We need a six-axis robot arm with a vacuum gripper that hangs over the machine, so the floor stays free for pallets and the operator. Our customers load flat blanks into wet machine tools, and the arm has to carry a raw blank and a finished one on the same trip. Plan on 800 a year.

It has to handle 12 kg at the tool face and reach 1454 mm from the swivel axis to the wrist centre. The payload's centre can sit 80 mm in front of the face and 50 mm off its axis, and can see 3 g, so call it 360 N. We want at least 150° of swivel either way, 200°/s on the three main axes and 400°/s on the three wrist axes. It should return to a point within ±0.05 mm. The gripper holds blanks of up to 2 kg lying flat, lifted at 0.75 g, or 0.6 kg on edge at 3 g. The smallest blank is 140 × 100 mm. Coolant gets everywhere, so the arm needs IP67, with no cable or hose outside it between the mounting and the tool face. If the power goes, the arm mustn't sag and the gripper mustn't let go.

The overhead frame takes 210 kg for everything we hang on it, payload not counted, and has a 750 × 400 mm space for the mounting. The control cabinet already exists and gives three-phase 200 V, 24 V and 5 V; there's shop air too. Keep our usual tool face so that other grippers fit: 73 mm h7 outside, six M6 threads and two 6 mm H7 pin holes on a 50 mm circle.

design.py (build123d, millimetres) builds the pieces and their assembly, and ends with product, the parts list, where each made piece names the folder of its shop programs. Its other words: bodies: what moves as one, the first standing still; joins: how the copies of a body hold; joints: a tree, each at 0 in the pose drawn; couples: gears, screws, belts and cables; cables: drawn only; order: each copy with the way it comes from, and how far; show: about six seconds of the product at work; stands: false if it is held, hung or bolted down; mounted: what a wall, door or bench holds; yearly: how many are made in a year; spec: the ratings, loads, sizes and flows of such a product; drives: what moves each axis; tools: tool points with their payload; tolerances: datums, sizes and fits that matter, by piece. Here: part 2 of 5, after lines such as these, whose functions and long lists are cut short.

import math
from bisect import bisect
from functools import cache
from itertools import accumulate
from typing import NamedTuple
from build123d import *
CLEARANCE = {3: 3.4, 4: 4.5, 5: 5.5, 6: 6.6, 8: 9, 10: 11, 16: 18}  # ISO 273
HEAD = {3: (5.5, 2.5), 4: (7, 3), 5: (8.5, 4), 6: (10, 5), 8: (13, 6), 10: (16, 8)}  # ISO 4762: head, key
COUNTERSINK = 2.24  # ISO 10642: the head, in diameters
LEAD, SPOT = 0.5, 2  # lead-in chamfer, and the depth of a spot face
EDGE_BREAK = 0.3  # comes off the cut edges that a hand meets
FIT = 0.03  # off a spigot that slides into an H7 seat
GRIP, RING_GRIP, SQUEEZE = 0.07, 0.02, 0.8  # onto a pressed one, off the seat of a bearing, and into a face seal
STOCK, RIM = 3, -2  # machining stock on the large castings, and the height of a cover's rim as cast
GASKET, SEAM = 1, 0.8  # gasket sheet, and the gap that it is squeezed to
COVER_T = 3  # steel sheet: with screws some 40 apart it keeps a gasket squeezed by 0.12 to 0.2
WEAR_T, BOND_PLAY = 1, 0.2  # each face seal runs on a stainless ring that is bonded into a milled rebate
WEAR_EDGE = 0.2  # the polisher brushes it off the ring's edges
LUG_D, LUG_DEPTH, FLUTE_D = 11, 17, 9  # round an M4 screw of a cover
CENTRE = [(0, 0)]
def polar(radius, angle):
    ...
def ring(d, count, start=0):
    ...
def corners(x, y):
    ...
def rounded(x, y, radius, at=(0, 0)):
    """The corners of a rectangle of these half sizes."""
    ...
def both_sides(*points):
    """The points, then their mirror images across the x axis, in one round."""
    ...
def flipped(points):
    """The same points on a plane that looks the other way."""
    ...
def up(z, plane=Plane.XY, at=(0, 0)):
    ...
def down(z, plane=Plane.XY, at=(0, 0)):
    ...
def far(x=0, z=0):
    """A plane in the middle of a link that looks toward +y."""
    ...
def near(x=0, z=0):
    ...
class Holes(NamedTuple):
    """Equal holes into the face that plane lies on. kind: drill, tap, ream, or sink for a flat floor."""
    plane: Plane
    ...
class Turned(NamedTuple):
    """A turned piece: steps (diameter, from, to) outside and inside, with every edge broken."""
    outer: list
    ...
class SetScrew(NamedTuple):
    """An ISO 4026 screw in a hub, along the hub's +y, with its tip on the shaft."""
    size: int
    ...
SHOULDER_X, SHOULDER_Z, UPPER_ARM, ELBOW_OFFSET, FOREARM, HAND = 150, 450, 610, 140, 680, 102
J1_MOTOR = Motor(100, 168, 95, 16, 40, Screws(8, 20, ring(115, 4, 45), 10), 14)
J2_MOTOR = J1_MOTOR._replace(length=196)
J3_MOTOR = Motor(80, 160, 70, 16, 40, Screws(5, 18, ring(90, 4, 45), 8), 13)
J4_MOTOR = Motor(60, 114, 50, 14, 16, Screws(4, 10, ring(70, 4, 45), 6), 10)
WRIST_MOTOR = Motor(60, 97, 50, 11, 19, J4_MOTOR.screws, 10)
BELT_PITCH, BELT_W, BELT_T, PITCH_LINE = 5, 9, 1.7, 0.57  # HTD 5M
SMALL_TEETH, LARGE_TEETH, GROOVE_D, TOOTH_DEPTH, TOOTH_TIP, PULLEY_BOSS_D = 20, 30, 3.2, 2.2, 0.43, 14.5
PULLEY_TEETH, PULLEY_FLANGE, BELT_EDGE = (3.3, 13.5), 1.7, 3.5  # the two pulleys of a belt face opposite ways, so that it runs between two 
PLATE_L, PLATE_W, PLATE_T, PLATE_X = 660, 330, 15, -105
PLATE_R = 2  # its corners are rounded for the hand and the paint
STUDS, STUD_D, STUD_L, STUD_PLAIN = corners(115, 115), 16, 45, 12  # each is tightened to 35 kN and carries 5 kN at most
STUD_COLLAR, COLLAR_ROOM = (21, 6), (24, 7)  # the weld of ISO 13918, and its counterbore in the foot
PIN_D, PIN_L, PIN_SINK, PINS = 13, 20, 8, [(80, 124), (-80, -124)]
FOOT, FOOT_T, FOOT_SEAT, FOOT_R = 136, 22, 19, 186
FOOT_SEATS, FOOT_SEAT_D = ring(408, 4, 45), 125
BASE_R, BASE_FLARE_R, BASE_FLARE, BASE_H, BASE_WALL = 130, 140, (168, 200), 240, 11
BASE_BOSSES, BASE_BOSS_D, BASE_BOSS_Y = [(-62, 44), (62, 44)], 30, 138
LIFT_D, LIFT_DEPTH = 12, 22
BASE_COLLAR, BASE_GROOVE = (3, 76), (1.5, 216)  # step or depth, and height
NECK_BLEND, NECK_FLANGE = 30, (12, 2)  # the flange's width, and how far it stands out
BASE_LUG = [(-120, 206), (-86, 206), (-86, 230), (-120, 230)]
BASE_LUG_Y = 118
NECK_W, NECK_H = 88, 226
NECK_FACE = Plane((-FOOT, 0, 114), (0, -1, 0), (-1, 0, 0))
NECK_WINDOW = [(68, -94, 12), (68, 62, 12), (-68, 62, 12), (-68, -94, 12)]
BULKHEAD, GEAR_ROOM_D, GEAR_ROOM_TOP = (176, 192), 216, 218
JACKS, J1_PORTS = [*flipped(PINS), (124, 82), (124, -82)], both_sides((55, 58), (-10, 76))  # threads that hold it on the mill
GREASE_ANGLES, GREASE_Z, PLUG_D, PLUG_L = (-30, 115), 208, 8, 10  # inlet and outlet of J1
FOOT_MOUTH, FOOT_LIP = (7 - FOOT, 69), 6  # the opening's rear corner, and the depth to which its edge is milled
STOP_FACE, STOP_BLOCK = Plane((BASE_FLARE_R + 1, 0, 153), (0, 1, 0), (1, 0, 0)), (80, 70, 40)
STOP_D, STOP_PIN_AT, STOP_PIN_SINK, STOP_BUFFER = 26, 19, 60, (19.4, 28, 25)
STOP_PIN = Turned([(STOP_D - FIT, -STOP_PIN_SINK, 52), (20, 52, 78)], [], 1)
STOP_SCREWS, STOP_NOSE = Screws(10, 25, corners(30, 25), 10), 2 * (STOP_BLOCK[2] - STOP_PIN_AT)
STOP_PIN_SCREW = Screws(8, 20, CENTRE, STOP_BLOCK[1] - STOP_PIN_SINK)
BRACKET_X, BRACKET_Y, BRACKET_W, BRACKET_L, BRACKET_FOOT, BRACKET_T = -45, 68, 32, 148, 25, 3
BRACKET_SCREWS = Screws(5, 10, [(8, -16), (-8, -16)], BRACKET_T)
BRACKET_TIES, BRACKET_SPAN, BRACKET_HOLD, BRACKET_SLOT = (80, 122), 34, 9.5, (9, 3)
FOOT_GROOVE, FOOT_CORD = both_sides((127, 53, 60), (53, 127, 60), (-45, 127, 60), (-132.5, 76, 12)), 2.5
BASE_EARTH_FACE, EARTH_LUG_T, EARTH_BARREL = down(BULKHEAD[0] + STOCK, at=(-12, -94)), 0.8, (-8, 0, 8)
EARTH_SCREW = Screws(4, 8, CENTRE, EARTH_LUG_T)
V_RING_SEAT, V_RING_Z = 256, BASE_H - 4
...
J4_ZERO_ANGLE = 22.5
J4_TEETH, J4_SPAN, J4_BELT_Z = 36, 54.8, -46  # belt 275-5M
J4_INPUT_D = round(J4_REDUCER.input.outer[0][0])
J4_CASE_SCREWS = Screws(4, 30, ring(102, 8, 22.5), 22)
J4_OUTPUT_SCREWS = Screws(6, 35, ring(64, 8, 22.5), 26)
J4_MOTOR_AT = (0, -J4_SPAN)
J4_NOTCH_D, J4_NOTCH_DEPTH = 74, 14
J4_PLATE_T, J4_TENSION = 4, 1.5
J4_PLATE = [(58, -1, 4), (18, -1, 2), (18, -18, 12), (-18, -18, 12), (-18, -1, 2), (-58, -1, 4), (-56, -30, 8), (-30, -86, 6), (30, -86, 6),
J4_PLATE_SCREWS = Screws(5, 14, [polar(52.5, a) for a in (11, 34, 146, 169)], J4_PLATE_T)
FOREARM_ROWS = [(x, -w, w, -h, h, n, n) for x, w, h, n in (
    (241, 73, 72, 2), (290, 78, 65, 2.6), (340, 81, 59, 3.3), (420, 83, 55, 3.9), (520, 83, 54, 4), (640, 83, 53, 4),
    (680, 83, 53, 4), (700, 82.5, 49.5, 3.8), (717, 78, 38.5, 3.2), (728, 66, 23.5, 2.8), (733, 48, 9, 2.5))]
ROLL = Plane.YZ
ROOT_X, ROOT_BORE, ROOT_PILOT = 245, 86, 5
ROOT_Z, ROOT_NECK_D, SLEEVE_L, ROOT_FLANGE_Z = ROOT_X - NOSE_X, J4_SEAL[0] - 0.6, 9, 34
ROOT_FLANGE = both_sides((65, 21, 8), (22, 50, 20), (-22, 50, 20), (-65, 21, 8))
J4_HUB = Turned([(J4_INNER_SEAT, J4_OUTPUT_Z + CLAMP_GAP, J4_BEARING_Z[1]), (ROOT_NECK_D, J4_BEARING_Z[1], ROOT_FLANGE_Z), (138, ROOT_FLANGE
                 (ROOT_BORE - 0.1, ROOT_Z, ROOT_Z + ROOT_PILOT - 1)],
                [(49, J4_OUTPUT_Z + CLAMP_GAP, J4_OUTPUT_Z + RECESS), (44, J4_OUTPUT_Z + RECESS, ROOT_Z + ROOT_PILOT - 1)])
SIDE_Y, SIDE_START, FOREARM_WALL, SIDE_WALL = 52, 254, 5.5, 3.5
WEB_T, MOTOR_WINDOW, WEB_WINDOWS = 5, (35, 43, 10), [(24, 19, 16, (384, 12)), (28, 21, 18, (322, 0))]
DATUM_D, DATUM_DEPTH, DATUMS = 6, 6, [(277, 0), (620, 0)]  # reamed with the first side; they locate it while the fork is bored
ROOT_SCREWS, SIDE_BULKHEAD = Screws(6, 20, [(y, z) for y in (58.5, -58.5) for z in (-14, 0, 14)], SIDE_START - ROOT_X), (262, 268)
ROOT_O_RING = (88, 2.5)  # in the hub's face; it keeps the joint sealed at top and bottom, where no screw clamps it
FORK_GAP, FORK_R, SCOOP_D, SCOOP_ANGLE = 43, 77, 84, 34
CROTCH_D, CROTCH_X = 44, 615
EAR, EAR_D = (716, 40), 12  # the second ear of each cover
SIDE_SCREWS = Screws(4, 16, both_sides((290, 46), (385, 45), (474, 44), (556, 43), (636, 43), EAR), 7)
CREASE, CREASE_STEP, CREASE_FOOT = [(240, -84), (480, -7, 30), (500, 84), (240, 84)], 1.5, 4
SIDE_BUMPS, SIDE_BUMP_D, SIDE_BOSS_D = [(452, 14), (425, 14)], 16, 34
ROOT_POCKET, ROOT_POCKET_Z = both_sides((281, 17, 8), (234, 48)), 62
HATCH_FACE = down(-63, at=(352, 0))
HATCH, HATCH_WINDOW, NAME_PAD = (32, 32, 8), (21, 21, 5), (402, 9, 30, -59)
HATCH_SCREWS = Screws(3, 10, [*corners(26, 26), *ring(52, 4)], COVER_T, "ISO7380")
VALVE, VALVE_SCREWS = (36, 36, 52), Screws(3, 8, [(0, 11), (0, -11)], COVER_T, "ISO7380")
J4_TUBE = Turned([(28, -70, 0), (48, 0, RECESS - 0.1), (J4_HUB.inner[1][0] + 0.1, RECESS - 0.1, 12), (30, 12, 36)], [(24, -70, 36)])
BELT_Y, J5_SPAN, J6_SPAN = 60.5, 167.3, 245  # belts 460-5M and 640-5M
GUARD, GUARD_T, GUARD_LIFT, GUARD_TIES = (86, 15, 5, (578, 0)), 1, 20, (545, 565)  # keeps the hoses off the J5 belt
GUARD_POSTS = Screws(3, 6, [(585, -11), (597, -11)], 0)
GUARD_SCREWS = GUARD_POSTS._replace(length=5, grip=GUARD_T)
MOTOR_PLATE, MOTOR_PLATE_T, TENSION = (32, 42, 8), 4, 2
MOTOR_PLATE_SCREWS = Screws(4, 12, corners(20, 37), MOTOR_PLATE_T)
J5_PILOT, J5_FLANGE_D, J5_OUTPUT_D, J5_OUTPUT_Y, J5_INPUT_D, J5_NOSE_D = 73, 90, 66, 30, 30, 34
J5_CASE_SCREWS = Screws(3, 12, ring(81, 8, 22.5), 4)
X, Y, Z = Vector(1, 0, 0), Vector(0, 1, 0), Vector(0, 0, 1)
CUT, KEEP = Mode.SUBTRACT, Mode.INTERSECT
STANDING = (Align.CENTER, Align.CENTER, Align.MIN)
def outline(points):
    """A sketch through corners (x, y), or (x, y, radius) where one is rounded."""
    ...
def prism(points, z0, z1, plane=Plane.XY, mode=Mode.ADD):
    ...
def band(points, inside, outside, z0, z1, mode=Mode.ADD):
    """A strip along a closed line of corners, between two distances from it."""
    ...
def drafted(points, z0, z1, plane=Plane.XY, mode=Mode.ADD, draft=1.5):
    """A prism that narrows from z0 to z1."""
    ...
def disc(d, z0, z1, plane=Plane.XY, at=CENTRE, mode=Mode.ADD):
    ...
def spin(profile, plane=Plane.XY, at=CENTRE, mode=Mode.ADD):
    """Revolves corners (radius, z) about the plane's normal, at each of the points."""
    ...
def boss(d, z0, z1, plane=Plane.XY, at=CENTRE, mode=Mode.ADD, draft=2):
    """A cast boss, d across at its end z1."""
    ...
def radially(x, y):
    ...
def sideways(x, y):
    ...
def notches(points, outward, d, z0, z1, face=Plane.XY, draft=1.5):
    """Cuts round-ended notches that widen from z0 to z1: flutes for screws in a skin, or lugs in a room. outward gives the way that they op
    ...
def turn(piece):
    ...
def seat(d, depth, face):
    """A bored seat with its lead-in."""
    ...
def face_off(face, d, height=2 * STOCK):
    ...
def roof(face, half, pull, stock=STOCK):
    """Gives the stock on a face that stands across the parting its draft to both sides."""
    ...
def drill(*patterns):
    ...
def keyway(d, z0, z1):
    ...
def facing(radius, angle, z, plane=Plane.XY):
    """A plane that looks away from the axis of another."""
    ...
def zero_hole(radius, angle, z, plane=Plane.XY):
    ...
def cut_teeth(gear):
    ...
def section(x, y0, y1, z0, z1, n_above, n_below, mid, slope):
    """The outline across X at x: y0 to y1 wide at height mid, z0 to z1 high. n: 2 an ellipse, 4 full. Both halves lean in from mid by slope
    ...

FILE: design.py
def even(rows, count):
    """Rows at even steps, on curves that pass through the given ones and never overshoot them."""
    steps = [math.hypot(b[0] - a[0], max(abs(v - u) for u, v in zip(a[1:5], b[1:5]))) for a, b in zip(rows, rows[1:])]
    rates = [[(v - u) / h for u, v in zip(a, b)] for a, b, h in zip(rows, rows[1:], steps)]
    slopes = [rates[0], *([2 * p * q / (p + q) if p * q > 0 else 0 for p, q in zip(a, b)] for a, b in zip(rates, rates[1:])), rates[-1]]
    for i in range(count):
        s, k = i * sum(steps) / (count - 1), 0
        while k < len(steps) - 1 and s > steps[k]:
            s, k = s - steps[k], k + 1
        t, h = s / steps[k], steps[k]
        yield [(1 + 2 * t) * (1 - t) ** 2 * a + t * (1 - t) ** 2 * h * p + t * t * (3 - 2 * t) * b + t * t * (t - 1) * h * q
               for a, b, p, q in zip(rows[k], rows[k + 1], slopes[k], slopes[k + 1])]


def body(rows, at=Plane.XY, draft=0, count=20):
    """A smooth solid along the X of at, through rows (x, y0, y1, z0, z1, n above, n below, height of the widest line or none for 0)."""
    rows = [(*row, 0)[:8] for row in rows]
    return Solid.make_loft([at * section(*row, math.tan(math.radians(draft))) for row in even(rows, count)])


def inset(rows, wall, start=0, end=0):
    """The rows of the room behind a wall; start and end move its two ends inward."""
    out = []
    for k, row in enumerate(rows):
        a, b = rows[max(k - 1, 0)], rows[min(k + 1, len(rows) - 1)]
        leans = [math.atan2((b[i] - a[i]) * (-1) ** i, b[0] - a[0]) for i in range(1, 5)]
        shift = start if k == 0 else -end if k == len(rows) - 1 else wall * math.sin(sum(leans) / 4)
        sides = [row[i] - (-1) ** i * (wall - shift * math.sin(lean)) / math.cos(lean) for i, lean in zip(range(1, 5), leans)]
        out.append((row[0] + shift, *sides, *row[5:]))
    return out


ALONG_Z = Plane((0, 0, 0), (0, 0, 1), (1, 0, 0))  # rows run along z and are widest across y
ACROSS_X = Plane((0, 0, 0), (0, 0, 1), (0, 1, 0))  # rows run along z and are widest across x

# ---------------------------------------------------------------- ceiling plate and base

PIN_SEATS = Holes(up(PLATE_T), PINS, PIN_D, PIN_SINK, "ream", 118)
J1_MOTOR_FACE, J1_MOTOR_PAD = down(BULKHEAD[0], at=J1_MOTOR_AT), rounded(J1_PAD + 1, J1_PAD + 1, J1_PAD_R)
FOOT_HOLES = [Holes(down(0), STUDS, CLEARANCE[STUD_D], FOOT_T + 3), Holes(down(0), STUDS, *COLLAR_ROOM, "sink"), Holes(down(0), flipped(PINS), PIN_D, 14, "ream")]
JACK_THREADS, BULKHEAD_THREADS = Holes(down(-5), flipped(JACKS), 8, FOOT_T + 10, "tap"), Holes(up(BULKHEAD[1]), J1_PORTS, PLUG_D, 17, "tap")
J1_GREASE_PORTS = [Holes(facing(BASE_FLARE_R, angle, GREASE_Z), CENTRE, PLUG_D, PLUG_L + 3, "tap", 118) for angle in GREASE_ANGLES]
J1_GREASE_WAYS = [Holes(port.plane, CENTRE, 5, BASE_FLARE_R - GEAR_ROOM_D / 2 + 1) for port in J1_GREASE_PORTS]
BASE_ZERO = zero_hole(BASE_FLARE_R, 60, 228)
BRACKET_FACES = [Plane((BRACKET_X, side * BRACKET_Y, BULKHEAD[0] + STOCK), (side, 0, 0), (0, side, 0)) for side in (-1, 1)]
BRACKET_THREADS = [BRACKET_SCREWS.threads(Plane(face.origin, face.x_dir, -Z)) for face in BRACKET_FACES]
STOP_MOUTH = up(STOP_BLOCK[1] / 2, far(0, STOP_PIN_AT))
STOP_FLOOR = down(-STOP_PIN_SINK, STOP_MOUTH)
STOP_PIN_THREAD = STOP_PIN_SCREW.threads(down(-STOP_PIN_SINK))
LIFT_THREADS = [Holes(up(BASE_BOSS_Y, side(*at)), CENTRE, LIFT_D, LIFT_DEPTH, "tap") for side in (near, far) for at in BASE_BOSSES]
J1_MOTOR_THREADS = J1_MOTOR.screws.threads(J1_MOTOR_FACE, 16)
J1_CASE_THREADS = J1_CASE_SCREWS.threads(up(BASE_H), BASE_H - GEAR_ROOM_TOP)


def ceiling_plate_blank():
    with BuildPart() as plate:
        with BuildSketch(), Locations((PLATE_X, 0)):
            RectangleRounded(PLATE_L, PLATE_W, PLATE_R)
        extrude(amount=PLATE_T)
    return plate.part


def make_ceiling_plate():
    with BuildPart() as plate:
        add(ceiling_plate_blank())
        chamfer(plate.faces().filter_by(Plane.XY).edges(), EDGE_BREAK)
        drill(PIN_SEATS)
    return plate.part


@cache
def base_casting():
    """The casting's outer body with its stock, and the cored room."""
    (step, collar), (depth, groove), (flange, proud) = BASE_COLLAR, BASE_GROOVE, NECK_FLANGE
    with BuildPart() as skin:
        spin([(0, 0), (BASE_R + 7, 0), (BASE_R + 7, FOOT_T - 3), (BASE_R + step, FOOT_T + 5, 10), (BASE_R + step, collar, 2), (BASE_R, collar + step, 2),
              (BASE_R, BASE_FLARE[0], 20), (BASE_FLARE_R, BASE_FLARE[1], 10), (BASE_FLARE_R, groove - 2), (BASE_FLARE_R - depth, groove, 1),
              (BASE_FLARE_R, groove + 2), (BASE_FLARE_R, BASE_H + 8), (0, BASE_H + 8)])
        with BuildSketch(up(FOOT_T)) as blend:
            Circle(BASE_R - 0.2)
            Rectangle(FOOT, 2 * (NECK_W - 0.2), align=(Align.MAX, Align.CENTER))
            fillet(blend.vertices().filter_by_position(Axis.X, -BASE_R, 0), NECK_BLEND)
        extrude(amount=BASE_FLARE[1] - FOOT_T)
        for side in (1, -1):
            drafted([(-FOOT - 5.5, -5.5), (FOOT + 4, -5.5), (FOOT + 4, FOOT_T + 3, 3), (-FOOT - 5.5, FOOT_T + 3)], 0, side * FOOT, near(), draft=1.2)
            drafted([(-FOOT - 5, 0), (-60, 0), (-60, NECK_H + 2), (-FOOT - 5, NECK_H + 2)], 0, side * NECK_W, near())
            drafted([(*p, 4) for p in BASE_LUG], side * 60, side * BASE_LUG_Y, near())
            drafted([(-FOOT - 4, 2), (flange - FOOT, 2), (flange - FOOT, NECK_H), (-FOOT - 4, NECK_H)], 0, side * (NECK_W + proud), near())
            drafted(rounded(17, STOP_BLOCK[1] / 2 + 3, 2, (STOP_FACE.origin.X + STOCK - 17, STOP_FACE.origin.Z)), 0, side * (STOP_BLOCK[0] / 2 + 2), near())
            boss(BASE_BOSS_D, side * 90, side * (BASE_BOSS_Y + SPOT), near(), BASE_BOSSES)
        disc(2 * FOOT_R, -10, BASE_H + 10, mode=KEEP)
    with BuildPart() as room:
        inner, ceiling = BASE_R - BASE_WALL, BULKHEAD[0] + 3
        spin([(0, -40), (inner, -37), (inner, ceiling, 6), (21, ceiling), (21, BULKHEAD[1]), (GEAR_ROOM_D / 2, BULKHEAD[1], 5),
              (GEAR_ROOM_D / 2, GEAR_ROOM_TOP, 3), (J1_PILOT / 2 - STOCK, GEAR_ROOM_TOP), (J1_PILOT / 2 - STOCK, BASE_H + STOCK),
              (BASE_FLARE_R + 8, BASE_H + STOCK), (BASE_FLARE_R + 8, BASE_H + 37), (0, BASE_H + 40)])
        x, y = FOOT_MOUTH
        prism(both_sides((-60, y), (x + STOCK, y, 10)), -30, FOOT_LIP)
        prism(both_sides((-60, y), (x, y, 10)), FOOT_LIP, ceiling)
        prism(NECK_WINDOW, -30, 36, NECK_FACE)
        prism(rounded(J1_PAD, J1_PAD, J1_PAD_R, J1_MOTOR_AT), BULKHEAD[0] - STOCK, ceiling + 1, mode=CUT)
        disc(J1_MOTOR.spigot - 2 * STOCK, -5, 5, J1_MOTOR_FACE)
        disc(PINION_HOLE, BULKHEAD[0], BULKHEAD[1] + 5, at=[J1_MOTOR_AT])
    return skin.part, room.part


def make_base():
    skin, room = base_casting()
    with BuildPart() as base:
        add(skin)
        add(room, mode=CUT)
        for face in (down(0), up(BASE_H)):
            face_off(face, 3 * FOOT_R, 10)
        face_off(NECK_FACE, 3 * FOOT_R, 10)
        spin([(V_RING_SEAT / 2, V_RING_Z), (FOOT_R, V_RING_Z), (FOOT_R, BASE_H), (V_RING_SEAT / 2, BASE_H)], mode=CUT)
        seat(J1_PILOT, BASE_H - GEAR_ROOM_TOP, up(BASE_H))
        seat(J1_SEAL[1], J1_SEAL[2], up(BULKHEAD[1]))
        disc(J1_SEAL[0] + 3, *BULKHEAD, mode=CUT)
        prism(J1_MOTOR_PAD, 0, STOCK + 1, J1_MOTOR_FACE, CUT)
        disc(J1_MOTOR.spigot, -4, 0, J1_MOTOR_FACE, mode=CUT)
        disc(FOOT_SEAT_D, FOOT_SEAT, FOOT_SEAT + 10, at=FOOT_SEATS, mode=CUT)
        band(FOOT_GROOVE, -GROOVE_W / 2, GROOVE_W / 2, 0, GROOVE_DEPTH, CUT)
        prism(both_sides((-100, FOOT_MOUTH[1]), (*FOOT_MOUTH, 10)), 0, FOOT_LIP, mode=CUT)
        face_off(STOP_FACE, 2 * STOP_BLOCK[0])
        for lift in LIFT_THREADS:
            face_off(lift.plane, BASE_BOSS_D + 4)
        drill(*FOOT_HOLES, JACK_THREADS, BULKHEAD_THREADS, J1_MOTOR_THREADS, J1_CASE_THREADS, *J1_GREASE_PORTS, *J1_GREASE_WAYS, BASE_ZERO)
        drill(BOX_SCREWS.threads(NECK_FACE), EARTH_SCREW.threads(BASE_EARTH_FACE), *BRACKET_THREADS, STOP_SCREWS.threads(STOP_FACE), *LIFT_THREADS)
    return base.part


def make_stop_block():
    length, width, _ = STOP_BLOCK
    with BuildPart() as block:
        with BuildSketch(near()):
            with Locations((0, STOP_PIN_AT)):
                Circle(STOP_NOSE / 2)
                Rectangle(STOP_NOSE, STOP_NOSE, align=(Align.CENTER, Align.MAX), mode=CUT)
                Rectangle(STOP_NOSE, STOP_PIN_AT, align=(Align.CENTER, Align.MAX))
            Rectangle(length, STOP_SCREWS.grip, align=STANDING[1:])
        extrude(amount=width / 2, both=True)
        seat(STOP_D, STOP_PIN_SINK, STOP_MOUTH)
        drill(STOP_SCREWS.passages(), STOP_PIN_SCREW.passages(STOP_FLOOR))
    return block.part


def make_stop_pin():
    return turned_piece(STOP_PIN, STOP_PIN_THREAD)


BRACKET_SLOTS = [(0, y + side * (BRACKET_SPAN + BRACKET_SLOT[1] - 1) / 2) for y in BRACKET_TIES for side in (1, -1)]


def make_harness_bracket():
    t = BRACKET_T
    with BuildPart() as bracket:
        prism([(0, 0, 2 * t), (BRACKET_L, 0), (BRACKET_L, t), (t, t, t), (t, BRACKET_FOOT), (0, BRACKET_FOOT)], -BRACKET_W / 2, BRACKET_W / 2, Plane.YZ)
        with BuildSketch(), Locations(*BRACKET_SLOTS):
            SlotOverall(*BRACKET_SLOT)
        extrude(amount=t, mode=CUT)
        drill(BRACKET_SCREWS.passages(far()))
    return bracket.part


def turned_piece(piece, *holes):
    with BuildPart() as part:
        turn(piece)
        drill(*holes)
    return part.part


def make_j1_pinion():
    with BuildPart() as pinion:
        turn(J1_PINION_BLANK)
        cut_teeth(J1_PINION)
        keyway(*J1_PINION_BLANK.inner[0])
        drill(J1_PINION_SET.thread)
    return pinion.part


def make_j1_gear():
    with BuildPart() as gear:
        turn(J1_GEAR_BLANK)
        cut_teeth(J1_GEAR)
        drill(J1_GEAR_SCREWS.passages(down(J1_GEAR_SEAT)))
    return gear.part


def make_j1_tube():
    return turned_piece(J1_TUBE)


# ---------------------------------------------------------------- connector box


@cache
def box_casting():
    top = BOX_DEPTH - RIM
    with BuildPart() as skin:
        drafted(rounded(BOX_W + 2, BOX_H + 1.7, BOX_R), top, RIM, draft=2)
        drafted(rounded(BOX_W + 2 + BOX_RIM[1], BOX_H + 2, BOX_R), top, BOX_DEPTH - BOX_RIM[0], draft=2)
    with BuildPart() as room:
        drafted(rounded(BOX_W + 2 - BOX_WALL, BOX_H + 2 - BOX_WALL, BOX_R - 4), top, BOX_SCREWS.grip + SPOT, draft=2)
        notches(PANEL_SCREWS.points, lambda x, y: radially(int(x / (BOX_W - LUG_D)), int(y / (BOX_H - LUG_D))), LUG_D, top, 0)
        drafted(NECK_WINDOW, BOX_SCREWS.grip + SPOT, RIM - 12, draft=3)
    return skin.part, room.part


@cache
def make_connector_box():
    skin, room = box_casting()
    with BuildPart() as box:
        add(skin)
        add(room, mode=CUT)
        for face in (down(0), up(BOX_DEPTH)):
            face_off(face, 4 * BOX_H)
        drill(BOX_SCREWS.seats(SPOT), BOX_SCREWS.passages(), PANEL_SCREWS.threads(up(BOX_DEPTH)))
    return box.part


def sheet(points, thickness, screws, windows=(), holes=()):
    """A flat piece with the holes for its screws; holes are (diameter, points)."""
    with BuildPart() as part:
        with BuildSketch():
            add(outline(points))
            for window in windows:
                add(outline(window), mode=CUT)
            for d, places in ((CLEARANCE[screws.size], screws.points), *holes):
                with Locations(*places):
                    Circle(d / 2, mode=CUT)
        extrude(amount=thickness, dir=(0, 0, 1))
    return part.part


PANEL_PLAN, FLAP_PLAN = rounded(BOX_W + 1 + BOX_RIM[1], BOX_H + 1, BOX_R), rounded(FLAP_W, FLAP_H, 3)
FLAP_THREADS = [FLAP_SCREWS.threads(up(COVER_T, at=at), COVER_T) for at in FLAPS]
STANDOFFS, STANDOFF_D = [(BOARD_AT[0] + x, BOARD_AT[1] + y) for x, y in BOARD_SCREWS.points], 4.2


def panel_blank():
    power_screws = [(POWER_AT[0] + x, POWER_AT[1] + y) for x, y in POWER_SCREWS.points]
    return sheet(PANEL_PLAN, COVER_T, PANEL_SCREWS, [rounded(*POWER_WINDOW, POWER_AT), *(rounded(*FLAP_WINDOW, 3, at) for at in FLAPS)],
                 [(CLEARANCE[POWER_SCREWS.size], power_screws), (SIGNAL_D + 0.4, [SIGNAL_AT, USER_AT]), (UNION_D + 0.4, UNIONS), (STANDOFF_D, STANDOFFS),
                  (EARTH_SCREW.size, [EARTH_AT])])


def make_panel():
    with BuildPart() as panel:
        add(panel_blank())
        drill(*FLAP_THREADS)
    return panel.part


def make_panel_cover():
    return sheet(FLAP_PLAN, COVER_T, FLAP_SCREWS)


def make_panel_cover_gasket():
    return sheet(FLAP_PLAN, GASKET, FLAP_SCREWS, [rounded(*FLAP_WINDOW, 3)])


def make_panel_gasket():
    rim = gasket_for(mirror(make_connector_box(), up(BOX_DEPTH / 2)))
    with BuildPart() as gasket:
        add(rim)
        drill(PANEL_SCREWS.passages())
    return gasket.part


def make_box_gasket():
    return sheet(rounded(BOX_W - 1, BOX_H - 1, BOX_R), GASKET, BOX_SCREWS, [NECK_WINDOW])


def make_encoder_board():
    with BuildPart() as board:
        with BuildSketch():
            Rectangle(BOARD_W, BOARD_H)
            with Locations(*BOARD_SCREWS.points):
                Circle(1.6, mode=CUT)
        extrude(amount=BOARD_T)
    return board.part


# ---------------------------------------------------------------- shoulder and elbow necks


def add_neck(hub, axis):
    boss(hub.neck_d - NECK_TAPER, hub.face, hub.neck_end + NECK_STOCK, axis, draft=NECK_DRAFT)
    boss(hub.neck_d - 2, hub.face, hub.face + FLARE_L, axis, draft=FLARE_ANGLE)


def core_neck(hub, axis, motor, motor_y):
    """The room in the neck, the motor's spigot hole, and the harness slot beside the neck."""
    disc(hub.neck_bore, motor_y + MOTOR_WALL, hub.neck_end - NECK_WALL, axis)
    disc(motor.spigot - 2 * STOCK, motor_y - 5, motor_y + MOTOR_WALL + 1, axis)
    middle = hub.slot + 10 * hub.hand - 90
    with BuildSketch(up(hub.face - END_WALL - 14, axis)) as slot:
        SlotArc(Edge.make_circle(hub.loop_r - 0.3, start_angle=middle - 17, end_angle=middle + 17), 25.6)
    extrude(slot.sketch, END_WALL + 14 + STOCK + 1, axis.z_dir)


def machine_neck(hub, axis, motor, motor_y):
    root, pilot, rim, spigot = hub.neck_d / 2, (hub.wear_ring[0] - BOND_PLAY) / 2, hub.faced_d / 2, (hub.spigot - FIT) / 2
    spin([(root, 0, NECK_FILLET), (pilot, 0), (pilot, -WEAR_T), (rim, -WEAR_T), (rim, 30), (root, 30)], up(hub.face, axis), mode=CUT)
    spin([(0, 0), (spigot - LEAD, 0), (spigot, -LEAD), (spigot, -SPIGOT_L), (rim, -SPIGOT_L), (rim, 10), (0, 10)], up(hub.neck_end, axis), mode=CUT)
    seat(INPUT_BEARING[1], INPUT_SEAT, up(hub.neck_end, axis))
    seat(INPUT_SEAL[1], INPUT_SEAL[2] + LEAD, up(hub.neck_end - INPUT_SEAT, axis))
    disc(INPUT_HOLE, hub.neck_end - NECK_WALL - 1, hub.neck_end, axis, mode=CUT)
    prism(rounded(motor.frame / 2 + 1, motor.frame / 2 + 1, 12), 0, STOCK + 1, down(motor_y, axis), CUT)
    seat(motor.spigot, MOTOR_WALL + 1, down(motor_y, axis))
    drill(*neck_holes(hub, axis, motor, motor_y), neck_pin_seat(hub, axis))


def neck_holes(hub, axis, motor, motor_y):
    end = down(hub.neck_end, axis)
    seats = hub.neck_screws.seats(3, end)
    return [seats._replace(d=max(seats.d, NECK_SPOT)), hub.neck_screws.passages(end), motor.screws.threads(down(motor_y, axis), MOTOR_WALL)]


def neck_pin_seat(hub, axis):
    return Holes(up(hub.neck_end, axis), flipped([hub.pin]), NECK_PIN[0], NECK_PIN[1] / 2, "ream")


def motor_swing(motor):
    """Across the corners of a motor's flange."""
    return round(2 * math.hypot(*motor.screws.points[0])) + HEAD[motor.screws.size][0] + 2


def plain_ring(bore, outside, width):
    with BuildPart() as hoop:
        with BuildSketch():
            Circle(outside / 2)
            Circle(bore / 2, mode=CUT)
        extrude(amount=width)
    return hoop.part


def wear_ring(bore, outside):
    return turned_piece(Turned([(outside, 0, WEAR_T)], [(bore, 0, WEAR_T)], WEAR_EDGE))


def make_j1_wear_ring():
    return wear_ring(*J1_WEAR_RING)


def make_j2_wear_ring():
    return wear_ring(*J2_HUB.wear_ring)


def make_j3_wear_ring():
    return wear_ring(*J3_HUB.wear_ring)


def neck_sleeve(hub, reducer):
    return plain_ring(*hub.sleeve, hub.seat + reducer.output.outer[0][2] - hub.face - SLEEVE_GAP)


def make_j2_neck_sleeve():
    return neck_sleeve(J2_HUB, J2_REDUCER)


def make_j3_neck_sleeve():
    return neck_sleeve(J3_HUB, J3_REDUCER)


def make_coupling():
    with BuildPart() as sleeve:
        turn(COUPLING)
        keyway(*COUPLING.inner[0])
        drill(COUPLING_SET.thread)
    return sleeve.part


# ---------------------------------------------------------------- turret

J1_OUTPUT_FACE, J2_DOME_FACE = up(BASE_H + J1_OUTPUT_Z), down(J2_DOME_Y, SHOULDER)
TUBE_FACE = up(10, J1_OUTPUT_FACE)

TURRET_HOLES = [J1_OUTPUT_SCREWS.seats(2, J1_OUTPUT_FACE), J1_OUTPUT_SCREWS.passages(J1_OUTPUT_FACE), LID_SCREWS.threads(up(LID_Z), 12)]
PULLER_THREADS = Holes(up(TURRET_FLOOR), PULLERS, 8, 23, "tap")
TURRET_ZEROS = [zero_hole(DECK_R, 60, 252), zero_hole(86, 0, J2_HUB.face - 6, SHOULDER)]


def rear_flat(lean, seam=Plane.XY):
    """The plane of the flat on shoulder or dome; it looks toward their axis."""
    return Plane(seam.location * Pos(-REAR_FLAT, 0) * Rot(0, 90 + lean, 0))


@cache
def turret_casting():
    with BuildPart() as skin:
        spin([(0, DECK[0] - 8), (DECK_R, DECK[0] - 8), (DECK_R, DECK[1] + 3, 5), (0, DECK[1] + 3)])
        roof(down(DECK[0]), DECK_R + 1, Y)
        roof(up(DECK[1]), DECK_R + 1, Y, -0.5)
        with BuildPart():
            prism(TURRET_PLAN, DECK[1] - 9, LID_Z)
            roof(up(TURRET_ROOF[1]), 130, Y, 0)
            prism(LID_PLAN, TURRET_ROOF[1] - 1, LID_Z + 2 * STOCK + 1)
            prism([(0, DECK[1] - 8), (130, DECK[1] - 4), (130, LID_Z + STOCK - 1), (0, LID_Z + 2 * STOCK), (-130, LID_Z + STOCK - 1), (-130, DECK[1] - 4)],
                  -200, 200, Plane.YZ, KEEP)
        for reach in PEDESTAL_Y:
            drafted(PEDESTAL, 0, -reach, near())
        for side in (1, -1):
            drafted(TURRET_RIB, 0, side * 9, near())
            drafted(PEDESTAL_LUG, 0, side * 6, near())
            boss(PEDESTAL_KNOB_D, 0, side * 12, near(), [PEDESTAL_KNOB])
            x, z, length, width = TURRET_PAD
            drafted(rounded(length / 2, width / 2, width / 2 - 1, (x, z)), side * 116, side * 124, near())
            x, reach, width, height = SHELF_PAD
            shelf = Plane((x, 0, DECK[1] - 8), (0, side * 130, 4), (0, side * 4, -130))
            prism(both_sides((40, width / 2 + 2), (reach, width / 2, width / 2 - 1)), -height, height, shelf)
        spin([(0, 332), (11, 332, 3), (11, TURRET_ROOF[1]), (0, TURRET_ROOF[1])], at=TURRET_BOSSES)
        with BuildPart():
            add(body(SHOULDER_ROWS, Plane(near(SHOULDER_X, SHOULDER_Z).location * ALONG_Z.location), count=12))
            split(bisect_by=rear_flat(SHOULDER_LEAN, J2_DOME_FACE))
        add_neck(J2_HUB, SHOULDER)
    with BuildPart() as room:
        seat_z, pilot = J1_OUTPUT_FACE.origin.Z - STOCK, J1_OUTPUT_D / 2 - STOCK
        spin([(0, DECK[0] - 38), (SKIRT_R, DECK[0] - 35), (SKIRT_R, 264), (112, 271), (96, 271), (96, 290), (pilot, 290), (pilot, seat_z),
              (20, seat_z), (20, TURRET_FLOOR + 1), (0, TURRET_FLOOR + 1)])
        with BuildPart():
            prism(TURRET_ROOM, DECK[1] + 4, TURRET_ROOF[0])
            spin([(0, DECK[1]), (105, DECK[1]), (105, TURRET_FLOOR, 18), (0, TURRET_FLOOR)], mode=CUT)
        prism(LID_OPENING, TURRET_ROOF[0], LID_Z + 30)
        prism(PEDESTAL_ROOM, END_WALL - J2_HUB.face, -PEDESTAL_Y[0] - 8, near())
        disc(150, J2_MOTOR_Y + MOTOR_WALL, J2_HUB.face - END_WALL, SHOULDER)
        with BuildPart():
            disc(138, J2_DOME_Y - 36, J2_MOTOR_Y - STOCK, SHOULDER)
            disc(12, -20, 40, J2_DOME_FACE, J2_DOME_SCREWS.points, CUT)
        core_neck(J2_HUB, SHOULDER, J2_MOTOR, J2_MOTOR_Y)
    return skin.part, room.part


def make_turret():
    skin, room = turret_casting()
    with BuildPart() as turret:
        add(skin)
        add(room, mode=CUT)
        face_off(down(DECK[0]), 3 * DECK_R, 10)
        disc(J1_WEAR_RING[1] + BOND_PLAY, DECK[0], DECK[0] + WEAR_T, mode=CUT)
        seat(J1_OUTPUT_D, 6, down(-6, J1_OUTPUT_FACE))
        spin([(sum(J1_O_RING) / 2 + x, z) for x, z in corners(GROOVE_W / 2, GROOVE_DEPTH)], J1_OUTPUT_FACE, mode=CUT)
        prism(both_sides((LID_PLAN[0][0] + 0.3, 130), (-170, 130)), LID_Z, LID_Z + 10, mode=CUT)
        face_off(TUBE_FACE, 64, 8)
        seat(J1_TUBE.outer[1][0] - GRIP, 20, TUBE_FACE)
        face_off(J2_DOME_FACE, 200)
        machine_neck(J2_HUB, SHOULDER, J2_MOTOR, J2_MOTOR_Y)
        drill(*TURRET_HOLES, PULLER_THREADS, CLIP_SCREW.threads(CLIP_FACE), J2_DOME_SCREWS.threads(J2_DOME_FACE), *TURRET_ZEROS)
    return turret.part


def make_turret_lid():
    return sheet(LID_PLAN, LID_T, LID_SCREWS)


def make_lid_gasket():
    return sheet(LID_PLAN, GASKET, LID_SCREWS, [LID_OPENING])


def faced_cover(casting, screws, sink=SPOT):
    """A cast cover with its rim faced to z = 0 and a seat for each screw."""
    skin, room = casting
    with BuildPart() as cover:
        add(skin)
        add(room, mode=CUT)
        face_off(down(0), 3 * FOREARM)
        drill(screws.seats(sink), screws.passages())
    return cover.part


def gasket_for(cover, thickness=GASKET):
    with BuildPart() as gasket:
        extrude(cover.faces().filter_by(Plane.XY).sort_by(Axis.Z)[0], thickness, (0, 0, 1))
    return gasket.part


@cache
def j2_dome_casting():
    flutes = list(zip(J2_DOME_SCREWS.points, J2_DOME_FLUTES))
    with BuildPart() as skin:
        add(body(J2_DOME_ROWS, ALONG_Z))
        split(bisect_by=rear_flat(J2_DOME_LEAN))
        for point, d in flutes:
            notches([point], radially, d, J2_DOME_SCREWS.grip + SPOT, 190, draft=1.1)
    with BuildPart() as room:
        add(body(inset(J2_DOME_ROWS, COVER_WALL, -1, COVER_WALL), ALONG_Z))
        split(bisect_by=up(COVER_WALL, rear_flat(J2_DOME_LEAN)))
        for point, d in flutes:
            notches([point], radially, d + 2 * COVER_WALL, -4, 190, draft=1.1)
    return skin.part, room.part


@cache
def make_j2_dome():
    return faced_cover(j2_dome_casting(), J2_DOME_SCREWS)


def make_j2_dome_gasket():
    return gasket_for(make_j2_dome())


# ---------------------------------------------------------------- upper arm

ARM_AT = Plane((0, 0, 0), (0, 0, 1), (-1, 0, 0))
ARM_HUBS = ((J2_HUB, far()), (J3_HUB, ELBOW_AXIS))
ARM_CLAMP_FACE = up(ARM_HATCH_FACE.origin.Y - ARM_CLAMP_Y, ARM_HATCH_FACE)
ARM_PORTS = Holes(up(3, ARM_CLAMP_FACE), ARM_PORTS_AT, 8, 22, "tap")
ARM_EARTH_FACE = up(0, ARM_CLAMP_FACE, (-31.5, -15))
ARM_HOLES = [ARM_HATCH_SCREWS.threads(ARM_HATCH_FACE, 11), *(CLAMP_SCREWS.threads(up(0, ARM_CLAMP_FACE, at)) for at in ARM_CLAMPS),
             EARTH_SCREW.threads(ARM_EARTH_FACE), CONNECTOR_SCREWS.threads(ARM_CLAMP_FACE),
             *(zero_hole(hub.bore / 2 + HUB_WALL, angle, hub.face + 11, axis) for (hub, axis), angle in zip(ARM_HUBS, (0, 180)))]
PILOT_DEPTH = 24


@cache
def upper_arm_casting():
    (shoulder, j2), (elbow, j3) = ARM_HUBS
    with BuildPart() as skin:
        add(body(ARM_ROWS, ARM_AT, draft=1.5))
        for hub, axis in ARM_HUBS:
            r, y0, y1 = hub.bore / 2 + HUB_WALL, hub.face + HUB_GAP, hub.seat
            flare = [(r, y1 - 36, 20), (hub.cap_r, y1 - 10)] * (hub.cap_r > r)
            spin([(0, y0 - 8), (r, y0 - 8), *flare, (hub.cap_r, y1 + 12), (0, y1 + 12)], axis)
            fillet(skin.edges(Select.NEW), ARM_BLEND)
        with BuildPart():
            prism(rounded(*ARM_HATCH), -12, 4, ARM_HATCH_FACE)
            roof(ARM_HATCH_FACE, ARM_HATCH[1] + 1, X, 2)
        for d, y in ((ARM_BOSS_D, ARM_BOSS_Y), (ARM_COLLAR_D, ARM_COLLAR_Y)):
            spin([(0, -108), (d / 2, -108), (d / 2, -y, 2), (0, -y)], near(), [ARM_BOSS_AT])
    with BuildPart() as room:
        add(body(inset(ARM_ROWS, ARM_WALL, 8, 8), ARM_AT, draft=1.5))
        prism(rounded(*ARM_PAD, 5), -12, 0, ARM_CLAMP_FACE, CUT)
        for hub, axis in ARM_HUBS:
            r, y0, y1, pilot, rim = hub.bore / 2 - HUB_STOCK, hub.face + HUB_GAP - STOCK, J2_HUB.seat + STOCK + 1, hub.pilot / 2 - STOCK, hub.cap_r + 6
            spin([(0, y0 - 28), (rim, y0 - 26), (rim, y0), (r, y0), (r, hub.seat - 16, *[4] * (r > pilot + 4)), (pilot, hub.seat - 16), (pilot, y1), (rim, y1),
                  (rim, y1 + 26), (0, y1 + 28)], axis)
        prism(rounded(*ARM_WINDOW), -20, 24, ARM_HATCH_FACE)
    return skin.part, room.part


def make_upper_arm():
    skin, room = upper_arm_casting()
    with BuildPart() as arm:
        add(skin)
        add(room, mode=CUT)
        for hub, axis in ARM_HUBS:
            mouth, flange = down(hub.face + HUB_GAP, axis), up(hub.seat, axis)
            face_off(mouth, hub.bore + 2 * HUB_WALL + 2)
            face_off(flange, 2 * hub.cap_r + 2)
            spin([(hub.seal_seat / 2 + HUB_WALL + x, y) for x, y in corners(HUB_WALL, GROOVE_DEPTH)], mouth, mode=CUT)
            seat(hub.bore, hub.bored, mouth)
            seat(hub.pilot, PILOT_DEPTH, flange)
            drill(hub.case_screws.threads(flange))
        prism(rounded(ARM_HATCH[0] + 1, ARM_HATCH[1] + 1, ARM_HATCH[2]), 0, 3, ARM_HATCH_FACE, CUT)
        drill(*ARM_HOLES, ARM_PORTS)
    return arm.part


def arm_hatch_blank():
    return sheet(rounded(*ARM_HATCH), COVER_T, ARM_HATCH_SCREWS)


def make_arm_hatch():
    r = COUNTERSINK * ARM_HATCH_SCREWS.size / 2
    with BuildPart() as hatch:
        add(arm_hatch_blank())
        spin([(0, 0), (r, 0), (0, -r)], up(COVER_T), ARM_HATCH_SCREWS.points, CUT)
    return hatch.part


def make_arm_hatch_gasket():
    return sheet(rounded(*ARM_HATCH), GASKET, ARM_HATCH_SCREWS, [rounded(*ARM_WINDOW)])


def cap_feet(hub):
    """Where a cap's bosses stand on the reducer's flange."""
    return up(hub.case_screws.grip - CAP_SEAM)


def cap_ports(hub):
    return Holes(up(CAP_H + 1), ring(2 * hub.cap_screws.points[0][0], 2, CAP_PORT_ANGLE), PLUG_D, CAP_H + 4 - CAP_PORT_Z, "tap")


def cap_casting(hub):
    r, wall = hub.cap_r, COVER_WALL
    with BuildPart() as skin:
        spin([(0, RIM), (r, RIM), (r - 1.5, CAP_H, CAP_EDGE), (0, CAP_H + 2)])
    with BuildPart() as room:
        spin([(0, RIM), (r - wall - 1.5, RIM), (r - wall - 2.5, CAP_H - wall, CAP_EDGE - wall), (0, CAP_H + 2 - wall)])
        notches(hub.cap_screws.points, radially, CAP_FOOT_D, cap_feet(hub).origin.Z - SPOT, CAP_H, draft=3)
        notches(cap_ports(hub).points, radially, CAP_FOOT_D, CAP_PORT_Z, CAP_H, draft=3)
    return skin.part, room.part


def hub_cap(hub):
    skin, room = cap_casting(hub)
    with BuildPart() as cap:
        add(skin)
        add(room, mode=CUT)
        face_off(down(0), 3 * hub.cap_r)
        disc(2 * (hub.cap_r - COVER_WALL), RIM, cap_feet(hub).origin.Z, mode=CUT)
        drill(hub.cap_screws.seats(CAP_SINK, cap_feet(hub)), hub.cap_screws.passages(cap_feet(hub)), cap_ports(hub))
    return cap.part


@cache
def make_j2_cap():
    return hub_cap(J2_HUB)


@cache
def make_j3_cap():
    return hub_cap(J3_HUB)


def make_j2_cap_gasket():
    return gasket_for(make_j2_cap(), CAP_GASKET)


def make_j3_cap_gasket():
    return gasket_for(make_j3_cap(), CAP_GASKET)


# ---------------------------------------------------------------- elbow

J3_DOME_FACE = down(J3_DOME_Y, far())
ELBOW_ZERO = zero_hole(BARREL_R + 0.5, 180, J3_HUB.face - 6, far())


@cache
def elbow_shell():
    """The body that housing and back cover are cut from, and its room."""
    return body(ELBOW_ROWS, count=28), body(inset(ELBOW_ROWS, ELBOW_WALL, ELBOW_WALL), count=28)


@cache
def elbow_casting():
    outer, inner = elbow_shell()
    with BuildPart() as skin:
        add(outer)
        spin([(0, J3_DOME_Y - STOCK), (BARREL_R, J3_DOME_Y - STOCK), (BARREL_R + 3, 0), (BARREL_R - 1.2, 100), (0, 100)], far())
        fillet(skin.edges(Select.NEW), BARREL_BLEND)
        add(body(BRACE_ROWS, count=14))
        fillet(skin.edges(Select.NEW), BRACE_BLEND)
        spin([(0, 0), (BARREL_R + 1, 0), (BARREL_R + 5, 3.5), (150, 3.5), (150, 40), (0, 40)], up(J3_HUB.face + STOCK, far()), mode=CUT)
        with BuildPart(mode=CUT):
            prism(corners(NOSE_X + 20, 110), 0, 10, CHEEK)
            spin([(0, 40), (CHEEK_COLLAR_R + 13, 40), (CHEEK_COLLAR_R - 9, 84), (0, 84)], near(), mode=CUT)
        with BuildPart():
            half, length, height = BARREL_PAD
            boss(2 * (BARREL_R + 1 + height), 0, length, far(), draft=2.4)
            drafted(rounded(half, 20, 2, (0, BARREL_R)), 0, length + 1, far(), KEEP, 3)
        for profile, half_width in (BARREL_RIB, CROTCH_BOSS, NOSE_LUG, BACK_PAD):
            for side in (1, -1):
                drafted(profile, 0, side * half_width, near())
        for face in (BACK_FACE, NOSE):
            roof(face, BARREL_R, Y)
        add_neck(J3_HUB, far())
    with BuildPart() as room:
        add(inner)
        split(bisect_by=down(0.5 - ELBOW_WALL, CHEEK))
        add(body(inset(BRACE_ROWS[:-1], ELBOW_WALL, 8, 4), count=12))
        disc(300, -NOSE_WALL, 10, NOSE, mode=CUT)
        bore, floor = BARREL_R - ELBOW_WALL, J3_HUB.face - BARREL_END
        boss(2 * BARREL_R, 90, floor, far(), mode=CUT, draft=45)
        spin([(0, J3_DOME_Y - 36), (bore, J3_DOME_Y - 36), (bore, floor, BARREL_COVE), (0, floor)], far())
        prism([(-80, -80), (80, -80), (80, 20), (48, 48), (-48, 48), (-80, 20)], -J3_MOTOR_Y - MOTOR_WALL, STOCK - J3_MOTOR_Y, near(), CUT)
        disc(14, -22, 40, J3_DOME_FACE, J3_DOME_SCREWS.points, CUT)
        notches(BACK_SCREWS.points, sideways, LUG_D, -LUG_DEPTH, 40, BACK_FACE, 0)
        disc(NOSE_BORE - 2 * STOCK, -NOSE_WALL - 1, 36, NOSE)
        core_neck(J3_HUB, far(), J3_MOTOR, J3_MOTOR_Y)
    return skin.part, room.part


def make_elbow_housing():
    skin, room = elbow_casting()
    with BuildPart() as elbow:
        add(skin)
        add(room, mode=CUT)
        face_off(BACK_FACE, 300)
        face_off(NOSE, 200)
        face_off(J3_DOME_FACE, 200)
        seat(NOSE_BORE, NOSE_WALL + 1, NOSE)
        machine_neck(J3_HUB, far(), J3_MOTOR, J3_MOTOR_Y)
        drill(BACK_SCREWS.threads(BACK_FACE), J4_HOUSING_SCREWS.threads(NOSE), J3_DOME_SCREWS.threads(J3_DOME_FACE))
        drill(TEST_SPOT, TEST_PORT, POST.threads(POST_FACE), ELBOW_ZERO)
    return elbow.part


@cache
def elbow_cover_casting():
    outer, inner = (BACK_FACE.to_local_coords(shape) for shape in elbow_shell())
    with BuildPart() as skin:
        add(outer)
        split(bisect_by=up(RIM))
        notches(BACK_SCREWS.points, sideways, FLUTE_D, BACK_SCREWS.grip + SPOT, 70)
    with BuildPart() as room:
        add(inner)
        split(bisect_by=up(RIM - 1))
        notches(BACK_SCREWS.points, sideways, FLUTE_D + 2 * COVER_WALL, -4, 70)
    return skin.part, room.part


@cache
def make_elbow_cover():
    return faced_cover(elbow_cover_casting(), BACK_SCREWS)


def make_elbow_gasket():
    return gasket_for(make_elbow_cover())


@cache
def j3_dome_casting():
    with BuildPart() as skin:
        spin([(0, RIM), *J3_DOME])
        notches(J3_DOME_SCREWS.points, radially, J3_DOME_FLUTE, J3_DOME_SCREWS.grip + SPOT, 80)
    with BuildPart() as room:
        spin([(0, RIM), *J3_DOME_ROOM])
        notches(J3_DOME_SCREWS.points, radially, J3_DOME_FLUTE + 2 * COVER_WALL, -3, 80)
    return skin.part, room.part


@cache
def make_j3_dome():
    return faced_cover(j3_dome_casting(), J3_DOME_SCREWS)


def make_j3_dome_gasket():
    return gasket_for(make_j3_dome())


J4_FRONT_HOLES = [J4_HOUSING_SCREWS.seats(J4_SPLIT - J4_HOUSING_SCREWS.grip)._replace(d=J4_HOUSING_SPOT), J4_HOUSING_SCREWS.passages(),
                  J4_RING_SCREWS.threads(up(J4_SPLIT)), J4_CASE_SCREWS.threads(up(J4_SEAT))]
J4_RING_HOLES = [J4_RING_SCREWS.seats(J4_FRONT - J4_SPLIT - J4_RING_SCREWS.grip, up(J4_SPLIT)), J4_RING_SCREWS.passages(up(J4_SPLIT)),
                 zero_hole(J4_RING.outer[0][0] / 2, J4_ZERO_ANGLE, 27)]
J4_HUB_HOLES = [J4_OUTPUT_SCREWS.seats(J4_HUB.outer[-1][2] - J4_OUTPUT_Z - J4_OUTPUT_SCREWS.grip, up(J4_OUTPUT_Z)),
                J4_OUTPUT_SCREWS.passages(up(J4_OUTPUT_Z)), ROOT_SCREWS.threads(up(ROOT_Z))]


def make_j4_housing():
    with BuildPart() as housing:
        turn(J4_HOUSING)
        disc(J4_NOTCH_D, J4_BACK, J4_BACK + J4_NOTCH_DEPTH, at=[J4_MOTOR_AT], mode=CUT)
        drill(*J4_FRONT_HOLES, J4_PLATE_SCREWS.threads(down(J4_BACK)))
    return housing.part


def make_j4_bearing_cap():
    return turned_piece(J4_RING, *J4_RING_HOLES)


def make_j4_hub():
    with BuildPart() as hub:
        turn(J4_HUB)
        prism(ROOT_FLANGE, 0, ROOT_Z + ROOT_PILOT, mode=KEEP)
        spin([(sum(ROOT_O_RING) / 2 + x, z) for x, z in corners(GROOVE_W / 2, GROOVE_DEPTH)], up(ROOT_Z), mode=CUT)
        drill(*J4_HUB_HOLES)
    return hub.part


def make_j4_motor_pulley():
    return pulley(LARGE_TEETH, J4_MOTOR.shaft)


def make_j4_pulley():
    return pulley(J4_TEETH, J4_INPUT_D)


J4_MOTOR_THREADS = J4_MOTOR.screws.threads(up(J4_PLATE_T, at=J4_MOTOR_AT), J4_PLATE_T)


def j4_plate_blank(bore=J4_MOTOR.spigot):
    with BuildPart() as plate:
        with BuildSketch():
            add(outline(J4_PLATE))
            with Locations(J4_MOTOR_AT):
                Circle(bore / 2, mode=CUT)
            with Locations(*flipped(J4_PLATE_SCREWS.points)):
                SlotCenterToCenter(2 * J4_TENSION, CLEARANCE[J4_PLATE_SCREWS.size], rotation=90, mode=CUT)
        extrude(amount=J4_PLATE_T, dir=(0, 0, 1))
    return plate.part


def make_j4_motor_plate():
    with BuildPart() as plate:
        add(j4_plate_blank())
        drill(J4_MOTOR_THREADS)
    return plate.part


def make_j4_tube():
    return turned_piece(J4_TUBE)


# ---------------------------------------------------------------- forearm

SIDE_FACES = up(SIDE_Y, far()), up(SIDE_Y, near())
J5_FACE, FORK_FACE = up(SIDE_Y, far(FOREARM)), up(SIDE_Y, near(FOREARM))
MOTOR_FACES = up(SIDE_Y, far(FOREARM - J5_SPAN)), up(SIDE_Y, near(FOREARM - J6_SPAN))
ROOT_FACE = up(ROOT_X, ROLL)
DATUM_HOLES = Holes(SIDE_FACES[1], DATUMS, DATUM_D, DATUM_DEPTH, "ream")
FOREARM_ZEROS = [zero_hole(74, J4_ZERO_ANGLE, 4.5, ROOT_FACE), zero_hole(51.5, -90, (FORK_GAP + SIDE_Y) / 2, far(FOREARM))]


@cache
def forearm_shell():
    """The body that the forearm and its side covers are cut from."""
    return body(FOREARM_ROWS, count=64)


@cache
def forearm_casting(wall=FOREARM_WALL):
    with BuildPart() as skin:
        add(forearm_shell())
        roof(down(0, ROOT_FACE), 75, Z, 2)
        ear_x, ear_z = (v + EAR_D / 2 for v in EAR)
        prism(both_sides((ear_x + 1.2, 0), (ear_x, ear_z, EAR_D / 2), (FOREARM, ear_z)), -60, 60, near())
        for side in (1, -1):
            for y in (1, -1):
                drafted([(SIDE_START + 2, y * (SIDE_Y + 2)), (800, y * (SIDE_Y + 2)), (800, y * 100), (SIDE_START + 2, y * 100)], side * 80, 0, mode=CUT)
            x, z = polar(1, 180 - side * SCOOP_ANGLE)
            notches(CENTRE, radially, SCOOP_D, 50, 200, Plane((FOREARM, 0, 0), (side * z, 0, -side * x), (x, 0, z)), 0)
            boss(CROTCH_D, side * 40, 0, at=[(CROTCH_X, 0)], mode=CUT, draft=3)
            drafted(ROOT_POCKET, side * 80, side * ROOT_POCKET_Z, mode=CUT, draft=10)
        drafted(rounded(HATCH[0] + 1, HATCH[1] + 1, HATCH[2]), -12, 2, HATCH_FACE)
        x, half_length, half_width, z = NAME_PAD
        drafted(rounded(half_length, half_width, 6, (x, 0)), z + 7, z)
    with BuildPart() as room:
        add(body(inset(FOREARM_ROWS[:6], wall, 28), count=48))
        prism(both_sides((240, 80), (480, 80), (592, 0, 12)), -90, 90, near(), KEEP)
        for side in (1, -1):
            x, z = ROOT_POCKET[0][0] + wall, side * (ROOT_POCKET_Z - wall)
            prism([(ROOT_X, z), (x, z), (x + 20, z + side * 20), (ROOT_X, z + side * 20)], -90, 90, near(), CUT)
        spin([(0, -45), (ROOT_BORE / 2 - 2.5, -45), (ROOT_BORE / 2 - 2.5, ROOT_PILOT + 2), (50, 25), (0, 25)], ROOT_FACE)
        for face, motor, window in zip(SIDE_FACES, MOTOR_FACES, WEB_WINDOWS):
            with BuildPart(mode=CUT):
                prism(both_sides((SIDE_BULKHEAD[0], 80), (FOREARM, 80)), -WEB_T, SPOT, face)
                prism(rounded(*MOTOR_WINDOW), -WEB_T, SPOT, motor, CUT)
                prism(rounded(*window), -WEB_T, SPOT, face, CUT)
            for plane, screws in ((face, SIDE_SCREWS), (motor, MOTOR_PLATE_SCREWS)):
                notches(screws.points, sideways, LUG_D, -LUG_DEPTH, 40, plane, 0)
        prism(rounded(*HATCH_WINDOW), -20, 3, HATCH_FACE)
    return skin.part, room.part


def fork_room():
    with BuildPart() as room:
        disc(2 * FORK_R, -FORK_GAP, FORK_GAP, far(FOREARM))
    return room.part


def make_forearm():
    skin, room = forearm_casting()
    with BuildPart() as forearm:
        add(skin)
        add(fork_room(), mode=CUT)
        add(room, mode=CUT)
        for face, motor in zip(SIDE_FACES, MOTOR_FACES):
            prism(both_sides((SIDE_START, 80), (800, 80)), 0, 40, face, CUT)
            drill(SIDE_SCREWS.threads(face), MOTOR_PLATE_SCREWS.threads(motor))
        face_off(down(0, ROOT_FACE), 160)
        seat(ROOT_BORE, ROOT_PILOT, down(0, ROOT_FACE))
        prism(rounded(HATCH[0] + 2, HATCH[1] + 2, HATCH[2]), 0, 3, HATCH_FACE, CUT)
        for face in (J5_FACE, FORK_FACE):
            seat(J5_PILOT, 12, face)
            drill(J5_CASE_SCREWS.threads(face, 9))
        drill(ROOT_SCREWS.passages(ROOT_FACE), HATCH_SCREWS.threads(HATCH_FACE), GUARD_POSTS.threads(SIDE_FACES[0]), DATUM_HOLES, *FOREARM_ZEROS)
    return forearm.part

@cache
def side_cover_casting():
    face = up(SEAM, SIDE_FACES[1])
    walls = inset(FOREARM_ROWS, SIDE_WALL + CREASE_STEP)[:5] + inset(FOREARM_ROWS, SIDE_WALL, 0, SIDE_WALL)[5:]
    with BuildPart() as skin:
        add(face.to_local_coords(forearm_shell()))
        prism([(SIDE_START + 1, RIM), (800, RIM), (800, 40), (SIDE_START + 3, 40)], -80, 80, near(), KEEP)
        with BuildPart(mode=CUT):
            drafted(CREASE, 40, -3, draft=4)
            add(face.to_local_coords(body(FOREARM_ROWS, Plane((0, CREASE_STEP, 0)), count=64)), mode=CUT)
            split(bisect_by=up(CREASE_FOOT))
        boss(SIDE_BUMP_D, 27, 31, at=SIDE_BUMPS, draft=40)
        boss(SIDE_BOSS_D, 27, 31, at=[(FOREARM, 0)], draft=40)
        boss(EAR_D, RIM, SIDE_SCREWS.grip + SPOT - 0.5, at=both_sides(EAR), draft=3)
        notches(SIDE_SCREWS.points, sideways, FLUTE_D, SIDE_SCREWS.grip + SPOT, 40)
    with BuildPart() as room:
        add(face.to_local_coords(body(walls, count=64)))
        prism([(SIDE_START - 3, -3), (800, -3), (800, 40), (SIDE_START - 1, 40)], -80, 80, near(), KEEP)
        x0, x1 = SIDE_BULKHEAD
        prism([(x0, -4), (x1, -4), (x1 + 1, 40), (x0 - 1, 40)], -80, 80, near(), CUT)
        notches(SIDE_SCREWS.points, sideways, FLUTE_D + 2 * SIDE_WALL, -4, 40)
    return skin.part, room.part


@cache
def make_j6_belt_cover():
    return faced_cover(side_cover_casting(), SIDE_SCREWS)


def make_j5_belt_cover():
    return faced_cover([mirror(shape, Plane.XZ) for shape in side_cover_casting()], SIDE_SCREWS)


def make_side_gasket():
    rim = gasket_for(make_j6_belt_cover())
    with BuildPart() as gasket:
        add(rim)
        split(bisect_by=Plane.XZ)
        mirror(about=Plane.XZ)
    return gasket.part


def make_forearm_hatch():
    return sheet(rounded(*HATCH), COVER_T, HATCH_SCREWS, holes=[(CLEARANCE[VALVE_SCREWS.size], VALVE_SCREWS.points)])


def make_forearm_hatch_gasket():
    return sheet(rounded(*HATCH), GASKET, HATCH_SCREWS, [rounded(*HATCH_WINDOW)])


def make_hose_guard():
    return sheet(rounded(*GUARD), GUARD_T, GUARD_SCREWS)


MOTOR_PLATE_THREADS = WRIST_MOTOR.screws.threads(up(MOTOR_PLATE_T), MOTOR_PLATE_T)


def motor_plate_blank():
    with BuildPart() as plate:
        with BuildSketch():
            add(outline(rounded(*MOTOR_PLATE)))
            Circle(WRIST_MOTOR.spigot / 2 + 0.15, mode=CUT)
            with Locations(*MOTOR_PLATE_SCREWS.points):
                SlotCenterToCenter(2 * TENSION, CLEARANCE[MOTOR_PLATE_SCREWS.size], mode=CUT)
        extrude(amount=MOTOR_PLATE_T)
    return plate.part


def make_wrist_motor_plate():
    with BuildPart() as plate:
        add(motor_plate_blank())
        drill(MOTOR_PLATE_THREADS)
    return plate.part


def pulley_radius(teeth):
    return round(teeth * BELT_PITCH / (2 * math.pi) - PITCH_LINE, 2)


def pulley_blank(teeth, bore):
    """Teeth and one flange; with the smallest bore also a boss that bears on an inner ring."""
    d, (z0, z1) = 2 * pulley_radius(teeth), PULLEY_TEETH
    steps = [(PULLEY_BOSS_D, 0, PULLEY_FLANGE)] * (bore == WRIST_MOTOR.shaft) + [(round(d) + 4, PULLEY_FLANGE, z0), (d, z0, z1)]
    return Turned(steps, [(bore, steps[0][1], z1)], 0.3)


def pulley_set(teeth, bore):
    return SetScrew(4, 6, 8, bore / 2, pulley_radius(teeth))


def pulley(teeth, bore):
    blank, r, (z0, z1) = pulley_blank(teeth, bore), pulley_radius(teeth), PULLEY_TEETH
    with BuildPart() as wheel:
        turn(blank)
        spin([(r - 3, z0), (r + 1, z0), (r + 1, z1), (r - 3, z1)], mode=CUT)
        with BuildSketch(up(z0).rotated((0, 0, 90))) as rim:
            Circle(r)
            with PolarLocations(r, teeth):
                SlotOverall(2 * TOOTH_DEPTH, GROOVE_D, mode=CUT)
            fillet([v for v in rim.vertices() if math.hypot(v.X, v.Y) > r - 0.01], TOOTH_TIP)
            Circle(r - 3.5, mode=CUT)
        extrude(amount=z1 - z0)
        keyway(*blank.inner[0])
        drill(pulley_set(teeth, bore).thread)
    return wheel.part


def make_small_pulley():
    return pulley(SMALL_TEETH, WRIST_MOTOR.shaft)


@cache
def make_large_pulley():
    return pulley(LARGE_TEETH, WRIST_MOTOR.shaft)


def make_j5_pulley():
    return pulley(LARGE_TEETH, J5_INPUT_D)
